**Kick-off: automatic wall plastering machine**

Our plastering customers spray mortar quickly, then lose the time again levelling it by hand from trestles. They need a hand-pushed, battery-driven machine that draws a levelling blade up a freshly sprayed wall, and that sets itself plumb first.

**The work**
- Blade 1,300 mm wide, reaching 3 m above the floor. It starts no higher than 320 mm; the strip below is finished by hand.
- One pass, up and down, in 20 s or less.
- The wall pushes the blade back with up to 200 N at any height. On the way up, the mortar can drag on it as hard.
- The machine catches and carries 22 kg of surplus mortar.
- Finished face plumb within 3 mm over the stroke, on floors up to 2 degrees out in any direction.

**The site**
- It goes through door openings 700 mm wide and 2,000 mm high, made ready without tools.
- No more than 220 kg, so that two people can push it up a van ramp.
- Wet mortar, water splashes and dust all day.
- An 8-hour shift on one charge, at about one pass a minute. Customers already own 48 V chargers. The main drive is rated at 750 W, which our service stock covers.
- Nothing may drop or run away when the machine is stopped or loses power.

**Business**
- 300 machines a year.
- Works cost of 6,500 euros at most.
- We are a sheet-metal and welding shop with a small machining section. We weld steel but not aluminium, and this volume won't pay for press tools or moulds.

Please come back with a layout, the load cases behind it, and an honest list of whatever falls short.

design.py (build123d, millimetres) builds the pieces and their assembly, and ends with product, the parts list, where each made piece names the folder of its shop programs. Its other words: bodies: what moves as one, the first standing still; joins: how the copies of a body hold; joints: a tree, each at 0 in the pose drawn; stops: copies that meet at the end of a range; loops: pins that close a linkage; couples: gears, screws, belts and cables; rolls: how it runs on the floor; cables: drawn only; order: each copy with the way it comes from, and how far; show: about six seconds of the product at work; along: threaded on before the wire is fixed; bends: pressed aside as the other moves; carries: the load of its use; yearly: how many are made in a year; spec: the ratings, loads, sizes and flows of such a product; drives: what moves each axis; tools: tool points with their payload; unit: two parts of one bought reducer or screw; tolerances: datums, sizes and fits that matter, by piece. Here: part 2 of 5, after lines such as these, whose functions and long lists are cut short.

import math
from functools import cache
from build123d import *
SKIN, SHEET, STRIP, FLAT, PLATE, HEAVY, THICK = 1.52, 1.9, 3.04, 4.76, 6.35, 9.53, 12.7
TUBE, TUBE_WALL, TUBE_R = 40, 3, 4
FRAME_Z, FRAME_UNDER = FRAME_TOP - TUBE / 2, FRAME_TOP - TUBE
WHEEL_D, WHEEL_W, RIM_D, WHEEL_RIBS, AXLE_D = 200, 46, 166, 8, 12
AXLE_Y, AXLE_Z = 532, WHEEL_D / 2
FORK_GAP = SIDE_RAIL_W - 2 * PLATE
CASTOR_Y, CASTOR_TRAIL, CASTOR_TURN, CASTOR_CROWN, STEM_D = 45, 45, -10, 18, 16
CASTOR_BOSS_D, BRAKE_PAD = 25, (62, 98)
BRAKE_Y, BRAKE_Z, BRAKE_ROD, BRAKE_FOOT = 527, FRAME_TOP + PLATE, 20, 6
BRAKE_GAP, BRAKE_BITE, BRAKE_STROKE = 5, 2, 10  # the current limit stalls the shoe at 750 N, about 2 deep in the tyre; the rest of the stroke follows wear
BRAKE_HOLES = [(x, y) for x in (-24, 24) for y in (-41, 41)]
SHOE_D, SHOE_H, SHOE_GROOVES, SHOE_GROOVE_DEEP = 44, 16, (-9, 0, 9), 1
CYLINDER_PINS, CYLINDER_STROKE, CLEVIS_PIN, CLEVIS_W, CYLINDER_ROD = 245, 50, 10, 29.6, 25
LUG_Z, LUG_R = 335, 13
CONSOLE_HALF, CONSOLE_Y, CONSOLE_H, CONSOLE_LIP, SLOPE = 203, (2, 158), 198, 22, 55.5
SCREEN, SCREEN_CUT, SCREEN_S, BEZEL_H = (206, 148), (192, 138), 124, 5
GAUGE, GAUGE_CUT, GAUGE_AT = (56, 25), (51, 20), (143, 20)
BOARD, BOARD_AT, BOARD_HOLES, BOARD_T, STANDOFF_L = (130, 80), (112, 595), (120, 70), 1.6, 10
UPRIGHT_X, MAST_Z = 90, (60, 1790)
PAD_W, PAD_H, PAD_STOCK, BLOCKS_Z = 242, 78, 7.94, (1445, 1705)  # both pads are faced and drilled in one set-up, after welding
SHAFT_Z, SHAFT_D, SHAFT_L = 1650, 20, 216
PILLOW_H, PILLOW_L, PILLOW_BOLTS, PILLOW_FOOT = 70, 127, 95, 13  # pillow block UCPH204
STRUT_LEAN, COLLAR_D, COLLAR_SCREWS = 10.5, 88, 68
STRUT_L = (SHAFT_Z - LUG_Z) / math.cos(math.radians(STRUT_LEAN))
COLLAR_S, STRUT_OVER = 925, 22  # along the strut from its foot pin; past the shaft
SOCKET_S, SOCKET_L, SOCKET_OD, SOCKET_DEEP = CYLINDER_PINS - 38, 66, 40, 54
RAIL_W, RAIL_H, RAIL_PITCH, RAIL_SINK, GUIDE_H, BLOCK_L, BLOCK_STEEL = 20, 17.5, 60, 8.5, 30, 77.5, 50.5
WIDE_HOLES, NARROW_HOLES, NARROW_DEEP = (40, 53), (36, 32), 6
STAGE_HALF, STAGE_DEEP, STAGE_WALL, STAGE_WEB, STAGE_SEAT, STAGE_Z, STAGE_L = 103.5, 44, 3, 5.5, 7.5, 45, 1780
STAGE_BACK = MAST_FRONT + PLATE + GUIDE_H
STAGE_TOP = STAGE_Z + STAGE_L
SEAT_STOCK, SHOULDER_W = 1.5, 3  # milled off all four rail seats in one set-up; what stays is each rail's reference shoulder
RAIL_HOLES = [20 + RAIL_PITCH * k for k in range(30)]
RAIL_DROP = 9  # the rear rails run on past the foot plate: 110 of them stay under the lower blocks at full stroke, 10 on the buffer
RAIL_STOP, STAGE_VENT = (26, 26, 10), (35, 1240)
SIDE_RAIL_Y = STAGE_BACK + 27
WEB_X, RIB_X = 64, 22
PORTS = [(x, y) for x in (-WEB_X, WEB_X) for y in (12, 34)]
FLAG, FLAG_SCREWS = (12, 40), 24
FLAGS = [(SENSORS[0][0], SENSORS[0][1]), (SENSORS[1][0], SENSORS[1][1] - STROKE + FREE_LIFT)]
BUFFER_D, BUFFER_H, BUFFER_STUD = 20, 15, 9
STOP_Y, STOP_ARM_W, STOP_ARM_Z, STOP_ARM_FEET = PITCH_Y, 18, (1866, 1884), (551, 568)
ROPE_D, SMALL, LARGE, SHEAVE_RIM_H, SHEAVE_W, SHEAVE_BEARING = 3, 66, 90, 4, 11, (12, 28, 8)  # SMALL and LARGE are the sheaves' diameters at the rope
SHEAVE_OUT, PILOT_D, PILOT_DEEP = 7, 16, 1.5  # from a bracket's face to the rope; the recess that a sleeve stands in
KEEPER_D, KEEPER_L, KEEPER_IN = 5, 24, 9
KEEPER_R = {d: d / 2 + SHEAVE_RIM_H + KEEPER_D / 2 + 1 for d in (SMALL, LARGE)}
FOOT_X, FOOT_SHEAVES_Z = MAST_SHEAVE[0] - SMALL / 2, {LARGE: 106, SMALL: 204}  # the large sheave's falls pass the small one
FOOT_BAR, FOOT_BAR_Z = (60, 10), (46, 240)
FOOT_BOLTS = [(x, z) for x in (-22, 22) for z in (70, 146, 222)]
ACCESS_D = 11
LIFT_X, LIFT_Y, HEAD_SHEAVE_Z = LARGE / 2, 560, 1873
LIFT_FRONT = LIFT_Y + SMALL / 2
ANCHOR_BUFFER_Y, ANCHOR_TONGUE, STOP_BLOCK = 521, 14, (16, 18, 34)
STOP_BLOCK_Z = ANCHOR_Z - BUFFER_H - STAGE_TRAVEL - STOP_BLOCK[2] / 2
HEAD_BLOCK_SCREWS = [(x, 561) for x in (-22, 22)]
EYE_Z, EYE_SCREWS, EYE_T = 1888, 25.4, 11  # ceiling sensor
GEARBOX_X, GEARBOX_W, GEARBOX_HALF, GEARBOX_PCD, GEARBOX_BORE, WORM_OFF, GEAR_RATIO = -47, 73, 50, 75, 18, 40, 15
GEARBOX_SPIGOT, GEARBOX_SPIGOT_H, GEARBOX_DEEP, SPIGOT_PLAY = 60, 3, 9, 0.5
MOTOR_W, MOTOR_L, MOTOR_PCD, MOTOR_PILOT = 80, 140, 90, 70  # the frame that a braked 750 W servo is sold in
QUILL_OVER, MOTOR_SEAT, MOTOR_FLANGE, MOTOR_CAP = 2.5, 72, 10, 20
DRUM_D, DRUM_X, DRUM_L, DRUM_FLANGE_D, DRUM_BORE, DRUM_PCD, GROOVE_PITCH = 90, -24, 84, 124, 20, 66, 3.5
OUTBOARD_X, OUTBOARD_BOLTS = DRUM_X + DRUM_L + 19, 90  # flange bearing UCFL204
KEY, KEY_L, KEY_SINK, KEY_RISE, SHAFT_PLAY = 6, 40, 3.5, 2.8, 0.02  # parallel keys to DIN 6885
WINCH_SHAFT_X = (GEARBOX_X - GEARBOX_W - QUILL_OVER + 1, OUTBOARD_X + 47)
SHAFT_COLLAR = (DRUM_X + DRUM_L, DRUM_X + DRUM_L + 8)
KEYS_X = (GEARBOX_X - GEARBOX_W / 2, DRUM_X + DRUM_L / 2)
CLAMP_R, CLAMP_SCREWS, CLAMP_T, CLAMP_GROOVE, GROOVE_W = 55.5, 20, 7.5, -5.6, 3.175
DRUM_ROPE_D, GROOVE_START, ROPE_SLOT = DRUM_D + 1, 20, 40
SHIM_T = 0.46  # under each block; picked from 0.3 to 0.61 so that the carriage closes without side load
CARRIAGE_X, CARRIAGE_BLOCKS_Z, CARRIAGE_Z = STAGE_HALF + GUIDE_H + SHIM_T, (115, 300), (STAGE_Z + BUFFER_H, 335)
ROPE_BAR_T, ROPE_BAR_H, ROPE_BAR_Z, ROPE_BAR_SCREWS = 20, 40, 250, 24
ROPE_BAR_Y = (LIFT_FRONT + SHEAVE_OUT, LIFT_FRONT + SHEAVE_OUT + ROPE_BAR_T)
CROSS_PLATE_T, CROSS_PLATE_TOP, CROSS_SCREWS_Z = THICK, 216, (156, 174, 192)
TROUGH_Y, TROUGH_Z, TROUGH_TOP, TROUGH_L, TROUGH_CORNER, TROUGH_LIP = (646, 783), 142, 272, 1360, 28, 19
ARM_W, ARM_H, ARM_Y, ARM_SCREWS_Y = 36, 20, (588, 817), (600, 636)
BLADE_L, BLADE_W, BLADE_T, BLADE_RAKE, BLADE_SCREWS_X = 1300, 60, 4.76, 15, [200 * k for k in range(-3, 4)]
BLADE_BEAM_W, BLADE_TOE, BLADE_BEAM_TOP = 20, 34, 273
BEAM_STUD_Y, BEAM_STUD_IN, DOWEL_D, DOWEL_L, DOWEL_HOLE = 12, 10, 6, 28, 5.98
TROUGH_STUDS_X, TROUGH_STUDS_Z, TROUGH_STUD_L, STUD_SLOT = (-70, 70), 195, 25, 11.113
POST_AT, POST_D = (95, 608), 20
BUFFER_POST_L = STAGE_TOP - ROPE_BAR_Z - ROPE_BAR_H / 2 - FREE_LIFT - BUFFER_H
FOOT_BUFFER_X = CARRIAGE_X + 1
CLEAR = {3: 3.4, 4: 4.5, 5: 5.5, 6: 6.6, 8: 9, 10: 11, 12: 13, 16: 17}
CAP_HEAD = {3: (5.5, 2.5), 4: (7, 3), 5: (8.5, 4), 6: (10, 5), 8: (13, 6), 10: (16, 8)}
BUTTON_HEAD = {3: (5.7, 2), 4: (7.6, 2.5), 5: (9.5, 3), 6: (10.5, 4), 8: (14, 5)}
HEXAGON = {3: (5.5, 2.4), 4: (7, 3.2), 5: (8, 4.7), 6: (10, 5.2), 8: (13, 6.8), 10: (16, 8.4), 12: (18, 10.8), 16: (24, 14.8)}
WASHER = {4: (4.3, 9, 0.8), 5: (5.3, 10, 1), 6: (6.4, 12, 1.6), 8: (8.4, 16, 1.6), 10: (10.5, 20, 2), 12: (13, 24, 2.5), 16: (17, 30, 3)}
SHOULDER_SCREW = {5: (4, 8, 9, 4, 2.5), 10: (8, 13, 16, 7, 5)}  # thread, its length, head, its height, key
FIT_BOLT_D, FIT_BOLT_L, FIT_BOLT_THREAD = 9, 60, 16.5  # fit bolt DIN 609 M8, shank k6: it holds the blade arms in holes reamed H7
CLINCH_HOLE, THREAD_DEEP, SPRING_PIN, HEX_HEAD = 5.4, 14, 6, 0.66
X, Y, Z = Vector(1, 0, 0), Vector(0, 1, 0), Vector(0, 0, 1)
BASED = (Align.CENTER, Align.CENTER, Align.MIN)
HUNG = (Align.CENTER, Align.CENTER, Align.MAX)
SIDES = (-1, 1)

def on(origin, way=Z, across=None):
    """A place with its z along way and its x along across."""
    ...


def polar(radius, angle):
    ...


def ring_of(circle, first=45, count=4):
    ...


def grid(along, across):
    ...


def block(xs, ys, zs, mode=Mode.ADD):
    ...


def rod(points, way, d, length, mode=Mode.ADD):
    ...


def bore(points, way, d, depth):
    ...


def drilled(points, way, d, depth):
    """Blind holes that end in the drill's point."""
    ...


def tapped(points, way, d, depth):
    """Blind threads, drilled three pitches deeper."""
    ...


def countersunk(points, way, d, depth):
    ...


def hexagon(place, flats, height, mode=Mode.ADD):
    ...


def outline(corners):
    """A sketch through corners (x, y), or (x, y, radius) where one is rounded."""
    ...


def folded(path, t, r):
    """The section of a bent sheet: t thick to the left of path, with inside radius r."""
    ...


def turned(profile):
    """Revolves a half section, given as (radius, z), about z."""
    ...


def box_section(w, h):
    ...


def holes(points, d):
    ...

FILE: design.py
def make_lower_strut():
    with BuildPart() as strut:
        extrude(box_section(TUBE, TUBE), amount=COLLAR_S - HEAVY - SOCKET_S - SOCKET_L)
    return strut.part


def make_upper_strut():
    """Origin on the cross shaft, which lies along y."""
    with BuildPart() as strut:
        extrude(Plane.XY.offset(STRUT_OVER) * box_section(TUBE, TUBE), amount=COLLAR_S + HEAVY - STRUT_L - STRUT_OVER)
        bore([(0, -TUBE / 2, 0)], Y, SHAFT_D, TUBE)
        bore([(-TUBE / 2, 0, 0)], X, SPRING_PIN, TUBE)
    return strut.part


def collar(d):
    with BuildPart() as flange:
        with BuildSketch():
            Circle(COLLAR_D / 2)
            holes([(0, 0)], 12)
            holes(ring_of(COLLAR_SCREWS, 0), d)
        extrude(amount=HEAVY)
    return flange.part


def make_lower_collar():
    return collar(6)


def make_upper_collar():
    return collar(CLEAR[6])


def make_cross_shaft():
    with BuildPart() as shaft:
        Cylinder((SHAFT_D - SHAFT_PLAY) / 2, SHAFT_L)
        chamfer(shaft.edges().filter_by(GeomType.CIRCLE), 1)
        bore([(-SHAFT_D / 2, 0, 0)], X, SPRING_PIN, SHAFT_D)
    return shaft.part


# ================================================================ winch; z along the drum's axis
GROOVE_DEEP, GROOVE_TIP, GROOVE_ANGLE = 1, 0.9, 90


def make_drum():
    top = GROOVE_TIP / 2 + GROOVE_DEEP + 0.2
    with BuildPart() as drum:
        Cylinder(DRUM_D / 2, DRUM_L, align=BASED)
        root, mouth = DRUM_D / 2 - GROOVE_DEEP, DRUM_D / 2 + 0.2
        section = Plane.XZ * outline([(root, -GROOVE_TIP / 2), (mouth, -top), (mouth, top), (root, GROOVE_TIP / 2)])
        groove = sweep(section, Edge.make_helix(GROOVE_PITCH, GROOVE_PITCH, root, lefthand=True), is_frenet=True, mode=Mode.PRIVATE)
        add([Pos(0, 0, k * GROOVE_PITCH) * Rot(0, 0, GROOVE_START) * groove.solid() for k in range(-1, round(DRUM_L / GROOVE_PITCH) + 1)], mode=Mode.SUBTRACT)
        bore([(0, 0, 0)], Z, DRUM_BORE, DRUM_L)
        block((0, DRUM_BORE / 2 + KEY_RISE), (-KEY / 2, KEY / 2), (0, DRUM_L), Mode.SUBTRACT)
        tapped([(x, y, 0) for x, y in ring_of(DRUM_PCD)], Z, 5, 10)
        tapped([(x, y, DRUM_L) for x, y in ring_of(DRUM_PCD)], -Z, 5, 10)
    return drum.part


def make_drum_flange():
    with BuildPart() as flange:
        with BuildSketch():
            Circle(DRUM_FLANGE_D / 2)
            holes([(0, 0)], 26)
            holes(ring_of(DRUM_PCD), CLEAR[5])
            holes([(CLAMP_R, s * CLAMP_SCREWS / 2) for s in SIDES], 4)
            with Locations(polar(DRUM_D / 2 + 4, ROPE_SLOT)):  # the rope's end comes through here
                SlotOverall(26, 7, rotation=ROPE_SLOT + 90, mode=Mode.SUBTRACT)
        extrude(amount=FLAT)
    return flange.part


def make_rope_clamp():
    """Its groove squeezes the rope's end on the drum's flange."""
    with BuildPart() as clamp:
        block((-9, 5), (-CLAMP_SCREWS / 2 - 6, CLAMP_SCREWS / 2 + 6), (0, CLAMP_T))
        block([CLAMP_GROOVE + s * GROOVE_W / 2 for s in SIDES], (-CLAMP_SCREWS, CLAMP_SCREWS), (0, ROPE_D - 0.5), Mode.SUBTRACT)
        bore([(0, s * CLAMP_SCREWS / 2, 0) for s in SIDES], Z, CLEAR[4], CLAMP_T)
    return clamp.part


def winch_shaft_profile():
    (a, e), (c, d), b = WINCH_SHAFT_X, SHAFT_COLLAR, DRUM_X + 1
    thin, thick = (GEARBOX_BORE - SHAFT_PLAY) / 2, (DRUM_BORE - SHAFT_PLAY) / 2
    return [(thin - 1, a), (thin, a + 1), (thin, b), (thick, b + 1), (thick, c), (12.5, c), (12.5, d), (thick, d), (thick, e - 1), (thick - 1, e)]


def make_winch_shaft():
    with BuildPart() as shaft:
        turned([(0, WINCH_SHAFT_X[0]), *winch_shaft_profile(), (0, WINCH_SHAFT_X[1])])
        for z, d in zip(KEYS_X, (GEARBOX_BORE, DRUM_BORE)):
            with BuildSketch(Plane.YZ.offset(d / 2 - KEY_SINK)):
                with Locations((0, z)):
                    SlotOverall(KEY_L, KEY, rotation=90)
            extrude(amount=KEY, mode=Mode.SUBTRACT)
        tapped([(0, 0, WINCH_SHAFT_X[0])], Z, 6, THREAD_DEEP)
    return shaft.part


SPACER_L, SPACER_D, SPACER_BORE, SPACER_KEYWAY = DRUM_X - FLAT - GEARBOX_X - QUILL_OVER, 35, GEARBOX_BORE + 0.5, KEY + 2


def make_drum_spacer():
    """Centred on the shaft, it turns clear of the cheek's hole, between the gearbox's output and the drum's flange; the shaft's key passes its keyway."""
    with BuildPart() as spacer:
        Cylinder(SPACER_D / 2, SPACER_L, align=BASED)
        bore([(0, 0, 0)], Z, SPACER_BORE, SPACER_L)
        block((0, SPACER_BORE / 2 + KEY_RISE), (-SPACER_KEYWAY / 2, SPACER_KEYWAY / 2), (0, SPACER_L), Mode.SUBTRACT)
    return spacer.part


# ================================================================ sliding stage
REAR_SHOULDER, SIDE_SHOULDER = UPRIGHT_X - RAIL_W / 2, SIDE_RAIL_Y - STAGE_BACK + RAIL_W / 2


def stage_section():
    """An extrusion with four chambers, thick seats for the rails, and four screw ports; y from its back."""
    front, land, wide = STAGE_DEEP - STAGE_WALL, REAR_SHOULDER - SHOULDER_W, STAGE_HALF + SEAT_STOCK
    half = [(land, 0), (land, -SEAT_STOCK, 0.5), (wide, -SEAT_STOCK, 1), (wide, STAGE_DEEP, 2)]
    with BuildSketch() as section:
        add(outline(half + [(-x, *rest) for x, *rest in half[::-1]]))
        for s in SIDES:
            inner = [(2, STAGE_SEAT, 2), (8, STAGE_SEAT, 1), (8, STAGE_WEB, 0.5), (WEB_X - 6, STAGE_WEB, 2),
                     (WEB_X - 6, 17.5, 2), (WEB_X - 2, 17.5, 1), (WEB_X - 2, 28.5, 1), (WEB_X - 6, 28.5, 2), (WEB_X - 6, front, 2), (2, front, 2)]
            outer = [(WEB_X + 6, STAGE_SEAT, 2), (STAGE_HALF - STAGE_SEAT, STAGE_SEAT, 2), (STAGE_HALF - STAGE_SEAT, front, 2), (WEB_X + 6, front, 2), (WEB_X + 6, 28.5, 2), (WEB_X + 2, 28.5, 1), (WEB_X + 2, 17.5, 1), (WEB_X + 6, 17.5, 2)]
            for chamber in (inner, outer):
                add(outline([(s * x, y, r) for x, y, r in chamber]), mode=Mode.SUBTRACT)
            with Locations((s * RIB_X, 0), (s * WEB_X, 0)):
                RectangleRounded(4, 5, 1, mode=Mode.SUBTRACT)
        holes(PORTS, 5)
    return section.face()


def make_stage_profile():
    """Origin in the middle of its back, at the foot."""
    with BuildPart() as profile:
        extrude(stage_section(), amount=STAGE_L)
        for s in SIDES:  # rail seats
            block((s * REAR_SHOULDER, s * PAD_W), (-SEAT_STOCK, 0), (0, STAGE_L), Mode.SUBTRACT)
            block((s * STAGE_HALF, s * PAD_W), (0, SIDE_SHOULDER), (0, STAGE_L), Mode.SUBTRACT)
        bore([(s * UPRIGHT_X, 0, z - RAIL_DROP) for s in SIDES for z in RAIL_HOLES], Y, 5, STAGE_SEAT)
        for s in SIDES:
            bore([(s * STAGE_HALF, SIDE_RAIL_Y - STAGE_BACK, z) for z in RAIL_HOLES], -s * X, 5, STAGE_SEAT)
        bore([(x, y, 0) for x, y in PORTS], Z, 6, 18)
        bore([(x, y, STAGE_L) for x, y in PORTS], -Z, 6, 18)
        for y, d, wall in ((0, CLEAR[6], STAGE_WEB), (STAGE_DEEP - STAGE_WALL, ACCESS_D, STAGE_WALL)):  # the screws' heads pass the front wall
            bore([(FOOT_X + x, y, z - STAGE_Z) for x, z in FOOT_BOLTS], Y, d, wall)
        bore([(STAGE_VENT[0], 0, STAGE_VENT[1] - STAGE_Z)], Y, CLEAR[6], STAGE_WEB)
        bore([(x, 0, z + s * FLAG_SCREWS / 2 - STAGE_Z) for x, z in FLAGS for s in SIDES], Y, 3, STAGE_WEB)
        tapped([(0, 0, STOP_BLOCK_Z + s * 10 - STAGE_Z) for s in SIDES], Y, 5, 9)
    return profile.part


def make_rail_stop():
    """Under a rear rail's last screw: the blocks can't run off while the stage is handled."""
    with BuildPart() as stop:
        Box(*RAIL_STOP, align=BASED)
        bore([(0, 0, 0)], Z, CLEAR[5], RAIL_STOP[2])
    return stop.part


def make_head_plate():
    deep = POST_AT[1] + POST_D / 2 + 2 - STAGE_BACK
    with BuildPart() as plate:
        with BuildSketch():
            add(outline([(-110, 0, 3), (110, 0, 3), (110, deep, 8), (-110, deep, 8)]))
            holes(PORTS, CLEAR[6])
            holes([(x, y - STAGE_BACK) for x, y in HEAD_BLOCK_SCREWS + [(s * UPRIGHT_X, y) for s in SIDES for y in STOP_ARM_FEET]], CLEAR[6])
            holes([(s * POST_AT[0], POST_AT[1] - STAGE_BACK) for s in SIDES], CLEAR[6])
            holes([(s * LIFT_X, LIFT_FRONT - STAGE_BACK) for s in SIDES], 12)
        extrude(amount=HEAVY)
    return plate.part


def make_foot_plate():
    with BuildPart() as plate:
        with BuildSketch():
            add(outline([(-146, 0, 6), (146, 0, 6), (146, STAGE_DEEP, 6), (-146, STAGE_DEEP, 6)]))
            holes(PORTS, CLEAR[6])
            holes([(s * FOOT_BUFFER_X, SIDE_RAIL_Y - STAGE_BACK) for s in SIDES], 6)
        extrude(amount=HEAVY)
    return plate.part


HEAD_TOP = STAGE_TOP + HEAVY
HEAD_BLOCK_HALF, HEAD_BLOCK_Y, HEAD_BLOCK_H, HEAD_THREAD = LIFT_X - SHEAVE_OUT, (-14, 36), 75, 20
HEAD_KEEPER = polar(KEEPER_R[SMALL], 45)


def make_head_block():
    """Carries both head sheaves. Origin on their axis; x toward the wall, y up."""
    foot = HEAD_TOP - HEAD_SHEAVE_Z
    with BuildPart() as head:
        block(HEAD_BLOCK_Y, (foot, foot + HEAD_BLOCK_H), (-HEAD_BLOCK_HALF, HEAD_BLOCK_HALF))
        for s in SIDES:
            tapped([(0, 0, s * HEAD_BLOCK_HALF)], -s * Z, 8, HEAD_THREAD)
            bore([(0, 0, s * HEAD_BLOCK_HALF)], -s * Z, PILOT_D, PILOT_DEEP)
            drilled([(*HEAD_KEEPER, s * HEAD_BLOCK_HALF)], -s * Z, KEEPER_D, KEEPER_IN + 1)
        tapped([(y - LIFT_Y, foot, x) for x, y in HEAD_BLOCK_SCREWS], Y, 6, 14)
        tapped([(HEAD_BLOCK_Y[0], EYE_Z + s * EYE_SCREWS / 2 - HEAD_SHEAVE_Z, 0) for s in SIDES], X, 3, 6.5)
    return head.part


def make_foot_sheave_plate():
    """On the stage's back; y is the height above the floor."""
    wide, thick = FOOT_BAR
    with BuildPart() as plate:
        block((-wide / 2, wide / 2), FOOT_BAR_Z, (0, thick))
        for d, z in FOOT_SHEAVES_Z.items():
            bore([(0, z, 0)], Z, 8, thick)
            bore([(0, z, thick)], -Z, PILOT_D, PILOT_DEEP)
            bore([(0, z - KEEPER_R[d], 0)], Z, KEEPER_D, thick)
        bore([(x, z, 0) for x, z in FOOT_BOLTS], Z, 6, thick)
    return plate.part


def make_stop_arm():
    """Origin on the head plate, over the stage's back; x toward the wall, y up."""
    tip, low, high = STOP_Y - 11 - STAGE_BACK, STOP_ARM_Z[0] - HEAD_TOP, STOP_ARM_Z[1] - HEAD_TOP
    with BuildPart() as arm:
        extrude(outline([(6, 0), (40, 0), (40, high, 12), (tip, high, 2), (tip, low, 2), (6, low, 8)]), amount=STOP_ARM_W / 2, both=True)
        bore([(STOP_Y - STAGE_BACK, high, 0)], -Y, 8, high - low)
        tapped([(y - STAGE_BACK, 0, 0) for y in STOP_ARM_FEET], Y, 6, 14)
    return arm.part


def make_stop_block():
    with BuildPart() as stop:
        Box(STOP_BLOCK[0], STOP_BLOCK[2], STOP_BLOCK[1], align=BASED)
        bore([(0, s * 10, STOP_BLOCK[1]) for s in SIDES], -Z, CLEAR[5], STOP_BLOCK[1])
    return stop.part


def make_switch_flag():
    with BuildPart() as flag:
        with BuildSketch():
            RectangleRounded(*FLAG, 2)
        extrude(amount=STRIP)
        countersunk([(0, s * FLAG_SCREWS / 2, STRIP) for s in SIDES], -Z, 3, STRIP)
    return flag.part


def make_buffer_post():
    with BuildPart() as post:
        Cylinder(POST_D / 2, BUFFER_POST_L, align=BASED)
        chamfer(post.edges().filter_by(GeomType.CIRCLE), 0.5)
        tapped([(0, 0, 0)], Z, 6, THREAD_DEEP)
        tapped([(0, 0, BUFFER_POST_L)], -Z, 6, THREAD_DEEP)
    return post.part


# ================================================================ carriage and blade
CROSS_Y = TROUGH_Y[0] - CROSS_PLATE_T / 2
BAR_KEEPERS = [polar(KEEPER_R[LARGE], angle) for angle in (195, -15)]
STUD_SLOT_L = CROSS_PLATE_TOP - TROUGH_STUDS_Z + 2
ARM_Z = TROUGH_Z - ARM_H / 2
ARM_X = CARRIAGE_X - ARM_W / 2
CHEEK_BLOCK_HOLES = [(SIDE_RAIL_Y + y, z0 + z) for z0 in CARRIAGE_BLOCKS_Z for z, y in grid(*NARROW_HOLES)]
CHEEK_BAR_HOLES = [(sum(ROPE_BAR_Y) / 2, ROPE_BAR_Z + s * ROPE_BAR_SCREWS / 2) for s in SIDES] + [(CROSS_Y, z) for z in CROSS_SCREWS_Z]
RAKE = on((0, TROUGH_Y[1] + BLADE_BEAM_W / 2, BLADE_BEAM_TOP), (0, *polar(1, 90 + BLADE_RAKE)))  # the beam's top, on the line of the screws
BLADE_BACK = 29  # from the screws to the strip's rear edge


def make_carriage_cheek():
    """x toward the wall from the side rail, y up from the cheek's foot."""
    origin, (low, high) = Vector(SIDE_RAIL_Y, CARRIAGE_Z[0]), CARRIAGE_Z
    corners = [(SIDE_RAIL_Y - 24, low, 4), (SIDE_RAIL_Y + 26, low, 6), (TROUGH_Y[0], TROUGH_Z - ARM_H, 4), (TROUGH_Y[0], CROSS_PLATE_TOP, 2),
               (ROPE_BAR_Y[1], CROSS_PLATE_TOP, 8), (ROPE_BAR_Y[1], ROPE_BAR_Z + ROPE_BAR_H / 2, 6), (SIDE_RAIL_Y + 26, high, 6), (SIDE_RAIL_Y - 24, high, 6)]
    with BuildPart() as cheek:
        with BuildSketch():
            add(outline([(y - origin.X, z - origin.Y, r) for y, z, r in corners]))
            holes([Vector(p) - origin for p in CHEEK_BLOCK_HOLES], CLEAR[5])
            holes([Vector(p) - origin for p in CHEEK_BAR_HOLES], CLEAR[6])
            holes([Vector(y, ARM_Z) - origin for y in ARM_SCREWS_Y], FIT_BOLT_D)
        extrude(amount=HEAVY)
    return cheek.part


def make_block_shim():
    with BuildPart() as shim:
        with BuildSketch():
            RectangleRounded(50, 44, 2)
            holes(grid(*NARROW_HOLES), CLEAR[6])
        extrude(amount=SHIM_T)
    return shim.part


def make_rope_bar():
    """Origin on its rear face, on the sheave's axis; y up."""
    with BuildPart() as bar:
        Box(2 * CARRIAGE_X, ROPE_BAR_H, ROPE_BAR_T, align=HUNG)
        bore([(0, 0, 0)], -Z, 8, ROPE_BAR_T)
        bore([(0, 0, 0)], -Z, PILOT_D, PILOT_DEEP)
        bore([(x, y, 0) for x, y in BAR_KEEPERS], -Z, KEEPER_D, ROPE_BAR_T)
        for s in SIDES:
            tapped([(s * CARRIAGE_X, k * ROPE_BAR_SCREWS / 2, -ROPE_BAR_T / 2) for k in SIDES], -s * X, 6, 13)
    return bar.part


def make_cross_plate():
    """Origin under its middle; y up."""
    with BuildPart() as plate:
        block((-CARRIAGE_X, CARRIAGE_X), (0, CROSS_PLATE_TOP - TROUGH_Z), (-CROSS_PLATE_T / 2, CROSS_PLATE_T / 2))
        with BuildSketch():
            with Locations(*[(x, CROSS_PLATE_TOP - TROUGH_Z) for x in TROUGH_STUDS_X]):
                SlotCenterToCenter(2 * STUD_SLOT_L, STUD_SLOT, rotation=90)
        extrude(amount=CROSS_PLATE_T, both=True, mode=Mode.SUBTRACT)
        for s in SIDES:
            tapped([(s * CARRIAGE_X, z - TROUGH_Z, 0) for z in CROSS_SCREWS_Z], -s * X, 6, 13)
    return plate.part


def make_blade_arm():
    """Origin on its axis, at the rear end."""
    with BuildPart() as arm:
        block((-ARM_W / 2, ARM_W / 2), (0, ARM_Y[1] - ARM_Y[0]), (-ARM_H / 2, ARM_H / 2))
        bore([(-ARM_W / 2, y - ARM_Y[0], 0) for y in ARM_SCREWS_Y], X, FIT_BOLT_D, ARM_W)
        bore([(0, TROUGH_Y[1] + BEAM_STUD_Y - ARM_Y[0], ARM_H / 2)], -Z, CLEAR[10], ARM_H)
        bore([(0, TROUGH_Y[1] - DOWEL_D / 2 - ARM_Y[0], ARM_H / 2)], -Z, DOWEL_HOLE, ARM_H)
    return arm.part


def blade_beam_section():
    """A hollow straightedge with a toe; from its rear lower corner, x toward the wall."""
    high, rise, w = BLADE_BEAM_TOP - TROUGH_Z, BLADE_BEAM_W / 2 * math.tan(math.radians(BLADE_RAKE)), BLADE_BEAM_W
    with BuildSketch() as section:
        add(outline([(0, 0, 0.5), (BLADE_TOE, 0, 1), (BLADE_TOE, 8, 2), (w, 34, 10), (w, high + rise, 0.5), (0, high - rise, 2.5)]))
        add(outline([(3, 10, 2), (BLADE_TOE - 5, 10, 1), (w - 3, 33, 7), (w - 3, 64, 2), (3, 64, 2)]), mode=Mode.SUBTRACT)
        add(outline([(3, 67, 2), (w - 3, 67, 2), (w - 3, high + 0.7 * rise - 9, 2), (3, high - 0.7 * rise - 9, 2)]), mode=Mode.SUBTRACT)
    return section.face()


def make_blade_beam():
    top = Location((0, -TROUGH_Y[1], -TROUGH_Z)) * RAKE
    with BuildPart() as beam:
        extrude(Plane.YZ * blade_beam_section(), amount=BLADE_L / 2, both=True)
        bore([(s * ARM_X, BEAM_STUD_Y, 0) for s in SIDES], Z, 8, BEAM_STUD_IN)
        bore([(top * Pos(x, 0, 0)).position for x in BLADE_SCREWS_X], -Plane(top).z_dir, 5, 10)
    return beam.part


STRIP_BEVEL, STRIP_LAND = 30, 1


def make_screed_strip():
    """Origin under the middle screw; the bevelled edge points along y."""
    edge = BLADE_W - BLADE_BACK
    with BuildPart() as strip:
        extrude(Plane.YZ * outline([(-BLADE_BACK, 0), (edge - (BLADE_T - STRIP_LAND) / math.tan(math.radians(STRIP_BEVEL)), 0), (edge, BLADE_T - STRIP_LAND), (edge, BLADE_T), (-BLADE_BACK, BLADE_T)]), amount=BLADE_L / 2, both=True)
        countersunk([(x, 0, BLADE_T) for x in BLADE_SCREWS_X], -Z, 5, BLADE_T)
    return strip.part


def make_trough():
    """Origin under its rear wall. Its lip lies between the beam and the strip."""
    place = Location((0, -TROUGH_Y[0], -TROUGH_Z)) * RAKE
    wide, slope = TROUGH_Y[1] - TROUGH_Y[0], math.tan(math.radians(BLADE_RAKE))
    knee = BLADE_BEAM_TOP - TROUGH_Z - BLADE_BEAM_W / 2 * slope
    path = [(0, TROUGH_TOP - TROUGH_Z), (0, 0), (wide - TROUGH_CORNER, 0), (wide, TROUGH_CORNER), (wide, knee), (wide + TROUGH_LIP, knee + TROUGH_LIP * slope)]
    with BuildPart() as trough:
        extrude(Plane.YZ * folded(path, SHEET, SHEET), amount=TROUGH_L / 2, both=True)
        bore([(place * Pos(x, 0, 0)).position for x in BLADE_SCREWS_X], Plane(place).z_dir, CLEAR[6], SHEET)
    return trough.part


# ================================================================ standard fasteners
@cache
def make_fastener(standard, d, length=0):
    """A screw bears on z = 0 and points to -z; nuts and washers stand on z = 0."""
    with BuildPart() as part:
        shank = [(0, -length), (0.4 * d, -length), (d / 2, 0.1 * d - length)]
        if standard == "ISO4762":
            head, key = CAP_HEAD[d]
            turned([*shank, (d / 2, 0), (head / 2, 0), (head / 2, 0.9 * d), (head / 2 - 0.08 * d, d), (0, d)])
            hexagon(Pos(0, 0, 0.45 * d), key, d, Mode.SUBTRACT)
        elif standard == "ISO7380":
            head, key = BUTTON_HEAD[d]
            turned([*shank, (d / 2, 0), (head / 2, 0), (head / 2, 0.08 * d), (0.45 * head, 0.22 * d), (0.62 * key, 0.55 * d), (0, 0.55 * d)])
            hexagon(Pos(0, 0, 0.15 * d), key, d, Mode.SUBTRACT)
        elif standard == "ISO10642":
            turned([*shank, (d / 2, -0.62 * d), (1.12 * d, 0), (0, 0)])
            hexagon(Pos(0, 0, -0.4 * d), BUTTON_HEAD[d][1], d, Mode.SUBTRACT)
        elif standard == "ISO4017":
            turned([*shank, (d / 2, 0), (0, 0)])
            hexagon(Pos(), HEXAGON[d][0], HEX_HEAD * d)
        elif standard == "ISO4026":
            turned([*shank, (d / 2, 0), (0, 0)])
            hexagon(Pos(0, 0, -0.4 * d), d / 2, d, Mode.SUBTRACT)
        elif standard == "ROD":
            Cylinder(d / 2, length, align=HUNG)
        elif standard == "ISO2338":
            Cylinder(d / 2, length, align=BASED)
            chamfer(part.edges().filter_by(GeomType.CIRCLE), 0.1 * d)
        elif standard == "DIN315":
            Cone(d, 0.8 * d, 1.3 * d, align=BASED)
            for s in SIDES:
                extrude(Plane.XZ * outline([(s * 0.7 * d, 0.3 * d), (s * 2.5 * d, 1.8 * d, 0.6 * d), (s * 2.3 * d, 2.6 * d, 0.4 * d), (s * 1.6 * d, 2.6 * d, 0.4 * d), (s * 0.7 * d, 1.3 * d)]), amount=0.2 * d, both=True)
            bore([(0, 0, 0)], Z, d, 2 * d)
        elif standard in ("ISO4032", "ISO7040"):
            flats, high = HEXAGON[d]
            hexagon(Pos(), flats, high)
            if standard == "ISO7040":
                with Locations((0, 0, high)):
                    Cone(0.47 * flats, 0.4 * flats, 0.3 * d, align=BASED)
            bore([(0, 0, 0)], Z, d, 2 * d)
        elif standard in ("ISO7089", "NYLON"):
            inside, outside, thick = WASHER[d]
            Cylinder(outside / 2, thick, align=BASED)
            bore([(0, 0, 0)], Z, inside, thick)
        elif standard == "CLINCH":
            turned([(d / 2, -0.9), (CLINCH_HOLE / 2, -0.9), (CLINCH_HOLE / 2, 0), (3.95, 0), (3.95, 2), (d / 2, 2)])
    return part.part


def make_shoulder_screw(d, length):
    """The shoulder's end bears on z = 0."""
    m, tail, head, high, key = SHOULDER_SCREW[d]
    with BuildPart() as screw:
        turned([(0, -tail), (m / 2, -tail), (m / 2, 0), (d / 2 - 0.02, 0), (d / 2 - 0.02, length), (head / 2, length), (head / 2, length + high), (0, length + high)])
        hexagon(Pos(0, 0, length + 0.4 * high), key, high, Mode.SUBTRACT)
    return screw.part


def make_fit_bolt():
    """Its head bears on z = 0."""
    shank = FIT_BOLT_L - FIT_BOLT_THREAD
    with BuildPart() as bolt:
        turned([(0, -FIT_BOLT_L), (3.2, -FIT_BOLT_L), (4, 0.8 - FIT_BOLT_L), (4, -shank), (FIT_BOLT_D / 2, 2 - shank), (FIT_BOLT_D / 2, 0), (0, 0)])
        hexagon(Pos(), HEXAGON[8][0], HEX_HEAD * 8)
    return bolt.part


def make_bearing_ring(side):
    seat, width, parting = SHEAVE_BEARING[side > 0] / 2, SHEAVE_BEARING[2], 8.6 + 0.02 * side
    low, high = (width / 2 + s * (1.5 - 0.02 * side) for s in SIDES)
    with BuildPart() as ring:
        turned([(seat, 0), (parting, 0), (parting, low), (parting - 0.8, low), (parting - 0.8, high), (parting, high), (parting, width), (seat, width)])
    return ring.part


def make_ring(inside, outside, width):
    with BuildPart() as ring:
        Cylinder(outside / 2, width, align=BASED)
        bore([(0, 0, 0)], Z, inside, width)
    return ring.part


def make_panel_nut(d, flats, high):
    with BuildPart() as nut:
        hexagon(Pos(), flats, high)
        bore([(0, 0, 0)], Z, d, high)
    return nut.part


def make_bush(d, outside, length, flange, wall):
    """The flange stands on z = 0."""
    with BuildPart() as bush:
        turned([(d / 2, wall - length), (outside / 2 - 0.3, wall - length), (outside / 2, wall - length + 0.6), (outside / 2, 0), (flange / 2, 0), (flange / 2, wall), (d / 2, wall)])
    return bush.part


def make_key():
    with BuildPart() as key:
        with BuildSketch():
            SlotOverall(KEY_L, KEY)
        extrude(amount=KEY)
    return key.part


def make_weld_stud(d, length, flange):
    with BuildPart() as stud:
        turned([(0, 0), (flange / 2, 0), (flange / 2, 1), (d / 2, 1), (d / 2, length), (0, length)])
    return stud.part


def make_standoff():
    with BuildPart() as standoff:
        hexagon(Pos(), 5.5, STANDOFF_L)
        rod([(0, 0, 0)], -Z, 3, 6)
        bore([(0, 0, STANDOFF_L)], -Z, 3, 7)
    return standoff.part


def make_buffer():
    with BuildPart() as buffer:
        Cylinder(BUFFER_D / 2, BUFFER_H, align=BASED)
        fillet(buffer.edges().sort_by(Axis.Z)[-1], 2)
        rod([(0, 0, 0)], -Z, 6, BUFFER_STUD)
    return buffer.part


def make_grommet():
    with BuildPart() as grommet:
        turned([(12, -2.5), (17, -2.5, 1), (17, 0), (15, 0), (15, SKIN), (17, SKIN), (17, SKIN + 2.5, 1), (12, SKIN + 2.5)])
    return grommet.part


def make_hole_plug():
    with BuildPart() as plug:
        turned([(0, 3), (20, 5, 2), (24, 4, 1), (24, 0), (12.4, 0), (12.4, -PLATE), (12.9, -PLATE), (12, -PLATE - 3), (11.2, -PLATE - 3), (11.2, 1), (0, 1)])
        with PolarLocations(0, 4, angular_range=180):
            Box(30, 2, PLATE + 3, align=HUNG, mode=Mode.SUBTRACT)
    return plug.part


def make_spring_pin(d, length):
    """As fitted; free, it is 0.4 larger."""
    with BuildPart() as pin:
        Cylinder(d / 2, length, align=HUNG)
        chamfer(pin.edges().filter_by(GeomType.CIRCLE), 0.5)
        bore([(0, 0, 0)], -Z, 0.6 * d, length)
        block((-0.35, 0.35), (0, d), (-length, 0), Mode.SUBTRACT)
    return pin.part


def make_flange_nut():
    with BuildPart() as nut:
        turned([(0, 0), (5, 0), (5, 0.8), (3.4, 1.5), (0, 1.5)])
        hexagon(Pos(), HEXAGON[4][0], 4.6)
        bore([(0, 0, 0)], Z, 4, 4.6)
    return nut.part


def make_tube_plug():
    with BuildPart() as plug:
        with BuildSketch():
            RectangleRounded(TUBE, TUBE, TUBE_R)
        extrude(amount=3)
        with BuildSketch():
            RectangleRounded(TUBE - 2 * TUBE_WALL, TUBE - 2 * TUBE_WALL, TUBE_R - TUBE_WALL)
            Rectangle(30, 30, mode=Mode.SUBTRACT)
        extrude(amount=-10)
    return plug.part


def make_tie_mount():
    with BuildPart() as mount:
        Box(19, 19, 1.5, align=BASED)
        Box(12, 12, 4.5, align=BASED)
        block((-6, 6), (-2.5, 2.5), (1.5, 3.2), Mode.SUBTRACT)
        bore([(0, 0, 4.5)], -Z, 6, 3)
    return mount.part


def make_rope_terminal():
    """A swaged stud; the rope leaves along z."""
    with BuildPart() as terminal:
        turned([(0, -TERMINAL[0]), (3, -TERMINAL[0]), (3, 8), (3.6, 9), (3.6, TERMINAL[1] - 3), (2.4, TERMINAL[1]), (0, TERMINAL[1])])
        hexagon(Pos(0, 0, 10), 7.4, 8)
    return terminal.part


# ================================================================ wheels, castors and brakes
HUB_L, HUB_SLEEVE, TERMINAL = 56, 25, (10, 48)


def make_wheel_centre():
    inside = RIM_D / 2 - 5
    with BuildPart() as centre:
        half = [(HUB_SLEEVE / 2 + 0.05, HUB_L / 2), (26, HUB_L / 2, 2), (28, 3, 3), (inside - 2, 3, 3), (inside, WHEEL_W / 2), (RIM_D / 2, WHEEL_W / 2)]
        turned(half + [(r, -z, *rest) for r, z, *rest in half[::-1]])
        rib = Plane.XZ * outline([(25, -24), (inside + 1, -17), (inside + 1, 17), (25, 24)])
        for k in range(WHEEL_RIBS):
            extrude(Rot(0, 0, 360 / WHEEL_RIBS * k + 10) * rib, amount=2.5, both=True)
    return centre.part


def make_wheel_tread():
    with BuildPart() as tread:
        with BuildSketch(Plane.XZ):
            with BuildLine():
                edge = WHEEL_D / 2 - 10
                Polyline((edge, WHEEL_W / 2), (RIM_D / 2, WHEEL_W / 2), (RIM_D / 2, -WHEEL_W / 2), (edge, -WHEEL_W / 2))
                ThreePointArc((edge, -WHEEL_W / 2), (WHEEL_D / 2, 0), (edge, WHEEL_W / 2))
            make_face()
        revolve(axis=Axis.Z)
    return tread.part

def make_wheel_bearings():
    """Inner rings, spacer and end bushes, which the axle bolt clamps."""
    with BuildPart() as sleeve:
        half = [(AXLE_D / 2 + 0.1, FORK_GAP / 2), (12, FORK_GAP / 2), (19, HUB_L / 2 + 2), (19, HUB_L / 2 + 0.1), (HUB_SLEEVE / 2, HUB_L / 2 + 0.1)]
        turned(half + [(r, -z) for r, z in half[::-1]])
    return sleeve.part


STEM_L, FORK_T = 66, 6


def make_castor_stem():
    under = -CASTOR_CROWN - FORK_T - 0.1
    with BuildPart() as stem:
        turned([(0, STEM_L), (STEM_D / 2 - 1, STEM_L), (STEM_D / 2, STEM_L - 1), (STEM_D / 2, 0), (24, 0), (31, -4), (31, -8.9), (10, -8.9), (10, under), (20, under), (16, under - 6), (0, under - 6)])
    return stem.part


def make_castor_fork():
    """Origin under the frame, on the swivel axis; the wheel trails toward -y."""
    axle, half = AXLE_Z - FRAME_UNDER, FORK_GAP / 2 + FORK_T
    with BuildPart() as fork:
        extrude(Plane.XZ * folded([(half, axle - 30), (half, -CASTOR_CROWN), (-half, -CASTOR_CROWN), (-half, axle - 30)], FORK_T, 3), amount=100, both=True)
        side = [(40, -CASTOR_CROWN), (-42, -CASTOR_CROWN), (-42, -60, 60), (-CASTOR_TRAIL - 26, axle - 22, 18), (-CASTOR_TRAIL + 20, axle - 22, 22), (40, -45, 20)]
        extrude(Plane.YZ * outline(side), amount=half, both=True, mode=Mode.INTERSECT)
        rod([(0, 0, -CASTOR_CROWN)], Z, 58, CASTOR_CROWN - 9)
        bore([(0, 0, 0)], -Z, 20.1, 30)
        bore([(-half, -CASTOR_TRAIL, axle)], X, AXLE_D + 0.4, 2 * half)
    return fork.part


BRAKE_H, BRAKE_MOTOR_Y = 119, -49
SHOE_TOP = WHEEL_D + BRAKE_GAP + SHOE_H


def make_brake_housing():
    with BuildPart() as housing:
        block((-29, 29), (-31, 29), (0, BRAKE_H))
        fillet(housing.edges().filter_by(Axis.X).group_by(Axis.Z)[-1], 7)
        with BuildSketch():
            RectangleRounded(*BRAKE_PAD, 5)
        extrude(amount=BRAKE_FOOT)
        block((-16, 16), (BRAKE_MOTOR_Y - 17, 0), (0, 27))
        rod([(0, 0, BRAKE_H)], Z, 20, 20)
        bore([(-10, 0, BRAKE_H + 11)], X, 8, 20)
        bore([(0, 0, 0)], Z, BRAKE_ROD + 0.1, 70)
        bore([(0, BRAKE_MOTOR_Y, 27)], -Z, 22, 8)
        bore([(x, y, 0) for x, y in BRAKE_HOLES], Z, CLEAR[5], BRAKE_FOOT)
    return housing.part


def make_brake_motor():
    with BuildPart() as motor:
        rod([(0, BRAKE_MOTOR_Y, 27)], Z, 30, 94)
        fillet(motor.edges().sort_by(Axis.Z)[-1], 3)
        rod([(0, BRAKE_MOTOR_Y, 27)], -Z, 22, 8)
    return motor.part


def make_brake_rod():
    with BuildPart() as push:
        rod([(0, 0, 70)], -Z, BRAKE_ROD, 70 + BRAKE_Z - SHOE_TOP)
        rod([(0, 0, SHOE_TOP - BRAKE_Z)], -Z, 10, 13)
    return push.part


# ================================================================ tilt cylinder: foot pin along y, rod along z at half stroke
CLEVIS_SLOT, GEAR_Z, CYLINDER_TUBE_TOP = 8.2, (18, 60), 172


def make_cylinder_housing():
    with BuildPart() as housing:
        with BuildSketch(Plane.XY.offset(GEAR_Z[0])):
            with Locations((-22, 0)):
                SlotOverall(94, 50)
        extrude(amount=GEAR_Z[1] - GEAR_Z[0])
        rod([(0, 0, GEAR_Z[1])], Z, 38, CYLINDER_TUBE_TOP - GEAR_Z[1])
        rod([(-44, 0, GEAR_Z[1])], Z, 44, 88)
        extrude(Plane.XZ * outline([(-LUG_R, GEAR_Z[0]), (-LUG_R, -LUG_R, 12), (LUG_R, -LUG_R, 12), (LUG_R, GEAR_Z[0])]), amount=CLEVIS_W / 2, both=True)
        block((-20, 20), (-CLEVIS_SLOT / 2, CLEVIS_SLOT / 2), (-20, GEAR_Z[0]), Mode.SUBTRACT)
        bore([(0, -20, 0)], Y, CLEVIS_PIN, 40)
        bore([(0, 0, GEAR_Z[1])], Z, CYLINDER_ROD, CYLINDER_TUBE_TOP)
    return housing.part


def make_cylinder_rod():
    foot = GEAR_Z[1] + CYLINDER_STROKE / 2
    with BuildPart() as ram:
        rod([(0, 0, foot)], Z, CYLINDER_ROD - 0.1, CYLINDER_PINS + LUG_R - foot)
        chamfer(ram.edges().sort_by(Axis.Z)[-1], 1.5)
        block((-20, 20), (-CLEVIS_SLOT / 2, CLEVIS_SLOT / 2), (CYLINDER_PINS - 28, CYLINDER_PINS + 20), Mode.SUBTRACT)
        bore([(0, -20, CYLINDER_PINS)], Y, CLEVIS_PIN, 40)
    return ram.part


# ================================================================ mounted bearings
GRUB_AT, INSERT_D = 15, 28.2


def insert_seat(place):
    with Locations(place):
        Cylinder(INSERT_D / 2 + 0.05, 40, mode=Mode.SUBTRACT)
        Cylinder(17.05, 8.1, mode=Mode.SUBTRACT)
        with Locations((0, 0, 12), (0, 0, -12)):
            Cylinder(22, 7, mode=Mode.SUBTRACT)


def make_bearing_insert():
    """The inner ring of a UC204 insert; its set screw lies on x."""
    with BuildPart() as ring:
        turned([(SHAFT_D / 2, -12.7), (INSERT_D / 2, -12.7), (INSERT_D / 2, -4), (17, -4), (17, 4), (INSERT_D / 2, 4), (INSERT_D / 2, 20), (SHAFT_D / 2, 20)])
        bore([(0, 0, GRUB_AT)], X, 6, 20)
    return ring.part


def make_pillow_block():
    """The foot stands on z = 0, its bolts lie on x, the shaft along y."""
    with BuildPart() as housing:
        with BuildSketch():
            RectangleRounded(PILLOW_L, 40, 8)
            holes([(s * PILLOW_BOLTS / 2, 0) for s in SIDES], 13)
        extrude(amount=PILLOW_FOOT)
        extrude(Plane.XZ * outline([(-33, PILLOW_FOOT), (33, PILLOW_FOOT), (29, PILLOW_H), (-29, PILLOW_H)]), amount=11, both=True)
        for s in SIDES:
            extrude(Plane.XZ.offset(s * 11) * outline([(-24, PILLOW_FOOT + 4, 3), (24, PILLOW_FOOT + 4, 3), (22, PILLOW_H - 20), (-22, PILLOW_H - 20)]), amount=5, both=True, mode=Mode.SUBTRACT)
        rod([(0, -11, PILLOW_H)], Y, 62, 22)
        rod([(0, 0, PILLOW_H)], (1, 0, 1), 6, 38)  # grease nipple
        insert_seat(on((0, 0, PILLOW_H), Y))
    return housing.part


FLANGE_UNIT_T, FLANGE_UNIT_MID = 11, 15


def make_flange_bearing():
    with BuildPart() as housing:
        with BuildSketch():
            add(outline([(-62, -7, 6), (0, -33, 28), (62, -7, 6), (62, 7, 6), (0, 33, 28), (-62, 7, 6)]))
            holes([(s * OUTBOARD_BOLTS / 2, 0) for s in SIDES], 12)
        extrude(amount=FLANGE_UNIT_T)
        Cylinder(28, FLANGE_UNIT_MID + 10, align=BASED)
        insert_seat(Pos(0, 0, FLANGE_UNIT_MID))
    return housing.part


# ================================================================ profile rails; along x, the seat on z = 0
def rail_section(play):
    w, waist = RAIL_W / 2 + play, 7.3 + play
    half = [(w, -play), (w, 8), (waist, 10), (waist, 12), (w, 14), (w, RAIL_H - 1 + play), (w - 1, RAIL_H + play)]
    return Plane.YZ * outline(half + [(-y, z) for y, z in half[::-1]])


def make_profile_rail():
    with BuildPart() as rail:
        extrude(rail_section(0), amount=STAGE_L)
        with Locations(*[(x, 0, RAIL_H) for x in RAIL_HOLES]):
            CounterBoreHole(3, 4.75, RAIL_SINK)
    return rail.part


def make_flanged_block():
    with BuildPart() as slider:
        block((-BLOCK_STEEL / 2, BLOCK_STEEL / 2), (-21, 21), (4.6, GUIDE_H))
        block((-BLOCK_STEEL / 2, BLOCK_STEEL / 2), (-31.5, 31.5), (GUIDE_H - 10, GUIDE_H))
        extrude(rail_section(0.05), amount=BLOCK_L, both=True, mode=Mode.SUBTRACT)
        bore([(x, y, GUIDE_H) for x, y in grid(*WIDE_HOLES)], -Z, 6, 10)
        for s in SIDES:
            bore([(s * BLOCK_STEEL / 2, y, 12) for y in (-16, 16)], -s * X, 5, 5)
    return slider.part


def make_block_wiper():
    with BuildPart() as wiper:
        block((BLOCK_STEEL / 2, BLOCK_L / 2), (-21, 21), (4.6, GUIDE_H - 1))
        extrude(rail_section(0.15), amount=BLOCK_L, mode=Mode.SUBTRACT)
        rod([(BLOCK_STEEL / 2, y, 12) for y in (-16, 16)], -X, 5, 5)
    return wiper.part


def make_narrow_block():
    with BuildPart() as slider:
        block((-BLOCK_STEEL / 2, BLOCK_STEEL / 2), (-22, 22), (4.6, GUIDE_H))
        block((-BLOCK_L / 2, BLOCK_L / 2), (-21, 21), (4.6, GUIDE_H - 1))
        extrude(rail_section(0.05), amount=BLOCK_L, both=True, mode=Mode.SUBTRACT)
        bore([(x, y, GUIDE_H) for x, y in grid(*NARROW_HOLES)], -Z, 5, NARROW_DEEP)
    return slider.part


# ================================================================ gearbox and servo
WORM_D, WORM_WHEEL_D, QUILL_D, QUILL_LIP_D, QUILL_SEAL, MOTOR_SHAFT_D, MOTOR_SHAFT_L = 22, 57, 30, 28.6, (40, 2), 19, 35
GEAR_MID = -GEARBOX_W / 2


def make_gearbox_case():
    """Origin on its mounting face; the output lies along z, the worm along y."""
    wide, half = WORM_OFF + MOTOR_W / 2, GEARBOX_HALF
    with BuildPart() as case:
        extrude(Plane.XY.offset(-2) * outline([(-half, -half, 6), (half, -half, 6), (half, half, 6), (-half, half, 6)]), amount=4 - GEARBOX_W)
        for z in (-2, 2 - GEARBOX_W):
            with BuildSketch(Plane.XY.offset(z)):
                RectangleRounded(2 * half - 8, 2 * half - 8, 4)
                with Locations(*grid(78, 78)):
                    Circle(8, mode=Mode.SUBTRACT)
            extrude(amount=7, both=True, mode=Mode.SUBTRACT)
        rod([(0, 0, 0)], -Z, 86, GEARBOX_W)
        rod([(0, 0, 0)], Z, GEARBOX_SPIGOT, GEARBOX_SPIGOT_H)
        bore([(0, 0, 0)], Z, QUILL_SEAL[0], GEARBOX_SPIGOT_H)
        for x in range(-42, 43, 12):  # cooling ribs
            block((-half, 3 - half), (x - 3, x + 3), (-14, 14 - GEARBOX_W), Mode.SUBTRACT)
        rod([(WORM_OFF, -half, GEAR_MID)], Y, 52, half + MOTOR_SEAT)
        block((WORM_OFF - MOTOR_W / 2, wide), (MOTOR_SEAT - 12, MOTOR_SEAT), (GEAR_MID - MOTOR_W / 2, GEAR_MID + MOTOR_W / 2))
        bore([(x, y, 0) for x, y in grid(78, 78)[:2]], -Z, 6.5, GEARBOX_W)
        for z, way in ((0, -Z), (-GEARBOX_W, Z)):
            bore([(x, y, z) for x, y in ring_of(GEARBOX_PCD)], way, 6, GEARBOX_DEEP)
            bore([(0, 0, z)], way, *QUILL_SEAL)
        for x, y in ring_of(GEARBOX_PCD, 0):  # the cover's sunk screws
            bore([(x, y, -GEARBOX_W)], Z, 8, 2)
            rod([(x, y, 0.3 - GEARBOX_W)], Z, CAP_HEAD[4][0], 2)
            hexagon(Pos(x, y, -GEARBOX_W), CAP_HEAD[4][1], 2.5, Mode.SUBTRACT)
        bore([(0, 0, 0)], -Z, QUILL_D + 0.1, GEARBOX_W)
        bore([(0, 0, GEAR_MID - 10.1)], Z, WORM_WHEEL_D + 0.6, 20.2)
        bore([(WORM_OFF, -40.1, GEAR_MID)], Y, WORM_D + 0.1, 120)
        bore([(WORM_OFF, MOTOR_SEAT, GEAR_MID)], -Y, QUILL_D + 0.1, MOTOR_SHAFT_L + 4.1)
        bore([(WORM_OFF, MOTOR_SEAT, GEAR_MID)], -Y, MOTOR_PILOT, 4)
        bore([(WORM_OFF + x, MOTOR_SEAT, GEAR_MID + z) for x, z in ring_of(MOTOR_PCD)], -Y, 6, 12)
    return case.part


def make_gearbox_output():
    with BuildPart() as quill:
        rod([(0, 0, QUILL_OVER)], -Z, QUILL_D, GEARBOX_W + 2 * QUILL_OVER)
        rod([(0, 0, GEAR_MID - 10)], Z, WORM_WHEEL_D, 20)
        bore([(0, 0, QUILL_OVER)], -Z, GEARBOX_BORE, 2 * GEARBOX_W)
        block((0, GEARBOX_BORE / 2 + KEY_RISE), (-KEY / 2, KEY / 2), (QUILL_OVER, -2 * GEARBOX_W), Mode.SUBTRACT)
    return quill.part


def make_gearbox_worm():
    """In the motor's coordinates."""
    with BuildPart() as worm:
        rod([(0, 0, -4)], -Z, WORM_D, MOTOR_SEAT + 36)
        rod([(0, 0, -4)], -Z, QUILL_D, MOTOR_SHAFT_L)
        bore([(0, 0, 0)], -Z, MOTOR_SHAFT_D, MOTOR_SHAFT_L)
        block((0, MOTOR_SHAFT_D / 2 + KEY_RISE), (-KEY / 2, KEY / 2), (-MOTOR_SHAFT_L, 0), Mode.SUBTRACT)
    return worm.part


def make_servo_stator():
    """Its flange seats on z = 0; the brake lies behind the winding, the encoder under the cap."""
    with BuildPart() as motor:
        with BuildSketch():
            RectangleRounded(MOTOR_W, MOTOR_W, 4)
        extrude(amount=MOTOR_L - MOTOR_CAP)
        bore([(x, y, MOTOR_FLANGE) for x, y in ring_of(MOTOR_PCD + 4)], Z, 19, MOTOR_L)
        bore([(x, y, 0) for x, y in ring_of(MOTOR_PCD)], Z, CLEAR[6], MOTOR_FLANGE)
        rod([(0, 0, 0)], -Z, MOTOR_PILOT - 0.02, 3)
        bore([(0, 0, -3)], Z, MOTOR_SHAFT_D + 0.05, 116)
        bore([(0, 0, 11.9)], Z, 44.6, 60.2)
    return motor.part


def make_servo_cap():
    with BuildPart() as cap:
        with BuildSketch(Plane.XY.offset(MOTOR_L - MOTOR_CAP)):
            RectangleRounded(MOTOR_W, MOTOR_W, 4)
            holes(ring_of(MOTOR_PCD + 4), 19)
        extrude(amount=MOTOR_CAP)
        block((-MOTOR_W / 2 - 18, -MOTOR_W / 2), (-12, 12), (MOTOR_L - 42, MOTOR_L - 6))  # power and encoder outlets
    return cap.part


def make_servo_rotor():
    with BuildPart() as rotor:
        rod([(0, 0, -MOTOR_SHAFT_L)], Z, MOTOR_SHAFT_D, MOTOR_SHAFT_L + 112)
        rod([(0, 0, 12)], Z, 44, 60)
        block((0, MOTOR_SHAFT_D / 2 + KEY - KEY_SINK), (-KEY / 2, KEY / 2), (3 - MOTOR_SHAFT_L, -7))
    return rotor.part


COUPLING_L, COUPLING_RING = 72, (22, 14)  # where the ring starts, and its length


def make_lead_coupling():
    """Plug and socket, mated; they hang in a servo's lead."""
    start, end = COUPLING_RING[0], sum(COUPLING_RING)
    with BuildPart() as coupling:
        turned([(0, 0), (6, 0), (11, 8), (11, start), (9, start), (9, end), (12, end), (12, 56), (6, COUPLING_L), (0, COUPLING_L)])
    return coupling.part


# ================================================================ console and cabinet fittings; a panel's outer face is z = 0
def make_touch_screen():
    with BuildPart() as screen:
        with BuildSketch():
            RectangleRounded(*SCREEN, 3)
        extrude(amount=BEZEL_H)
        Box(SCREEN_CUT[0] - 1, SCREEN_CUT[1] - 1, 30, align=HUNG)
        block((-78, 78), (-40, 50), (BEZEL_H - 1, BEZEL_H), Mode.SUBTRACT)
        for x, y in SCREEN_CLIPS:
            block((x - 5, x + 5), (y - 4, y + 4), (-20, -14), Mode.SUBTRACT)
    return screen.part


SCREEN_CLIPS = grid(130, SCREEN_CUT[1] - 1)


def make_screen_glass():
    with BuildPart() as glass:
        block((-78, 78), (-40, 50), (BEZEL_H - 1, BEZEL_H - 0.3))
    return glass.part


def make_screen_clip():
    """Hooks into the case; its jack screw bears on the panel."""
    with BuildPart() as clip:
        block((-4.9, 4.9), (-3.9, 11), (-20, -14.1))
        rod([(0, 6, -SKIN)], -Z, 4, 26)
    return clip.part


def make_push_button():
    with BuildPart() as button:
        turned([(0, 2.2), (8.6, 2.2), (8.6, 1.2), (9.2, 1.2), (9.2, 2.5), (11, 2.5), (12.5, 1), (12.5, 0), (11, 0), (11, -18), (9, -18), (9, -30), (0, -30)])
    return button.part


def make_stop_body():
    with BuildPart() as body:
        turned([(6.1, 5), (13, 5), (14.5, 3), (14.5, 0), (11, 0), (11, -18), (9.5, -18), (9.5, -40), (0, -40), (0, -10), (6.1, -10)])
    return body.part


def make_stop_head():
    with BuildPart() as head:
        turned([(0, -6), (6, -6), (6, 9), (15, 9), (15, 16, 4), (0, 18)])
    return head.part


def make_battery_gauge():
    with BuildPart() as gauge:
        with BuildSketch():
            RectangleRounded(*GAUGE, 2)
        extrude(amount=3)
        block((-21, 21), (-7, 7), (2.4, 3), Mode.SUBTRACT)
        Box(GAUGE_CUT[0] - 0.4, GAUGE_CUT[1] - 0.4, 15, align=HUNG)
        for s in SIDES:  # snap arms
            edge = s * GAUGE_CUT[0] / 2
            extrude(Plane.XZ * outline([(edge - s, -SKIN - 0.05), (edge + s * 0.5, -SKIN - 0.05), (edge - s * 0.2, -7), (edge - s, -7)]), amount=4, both=True)
            block((edge - s * 1.2, edge - s * 2.4), (-5, 5), (-13, 0), Mode.SUBTRACT)
    return gauge.part


KNUCKLE = (Vector(0, *polar(1, SLOPE + 90)) + Z) * (3 / (1 + math.cos(math.radians(SLOPE))))
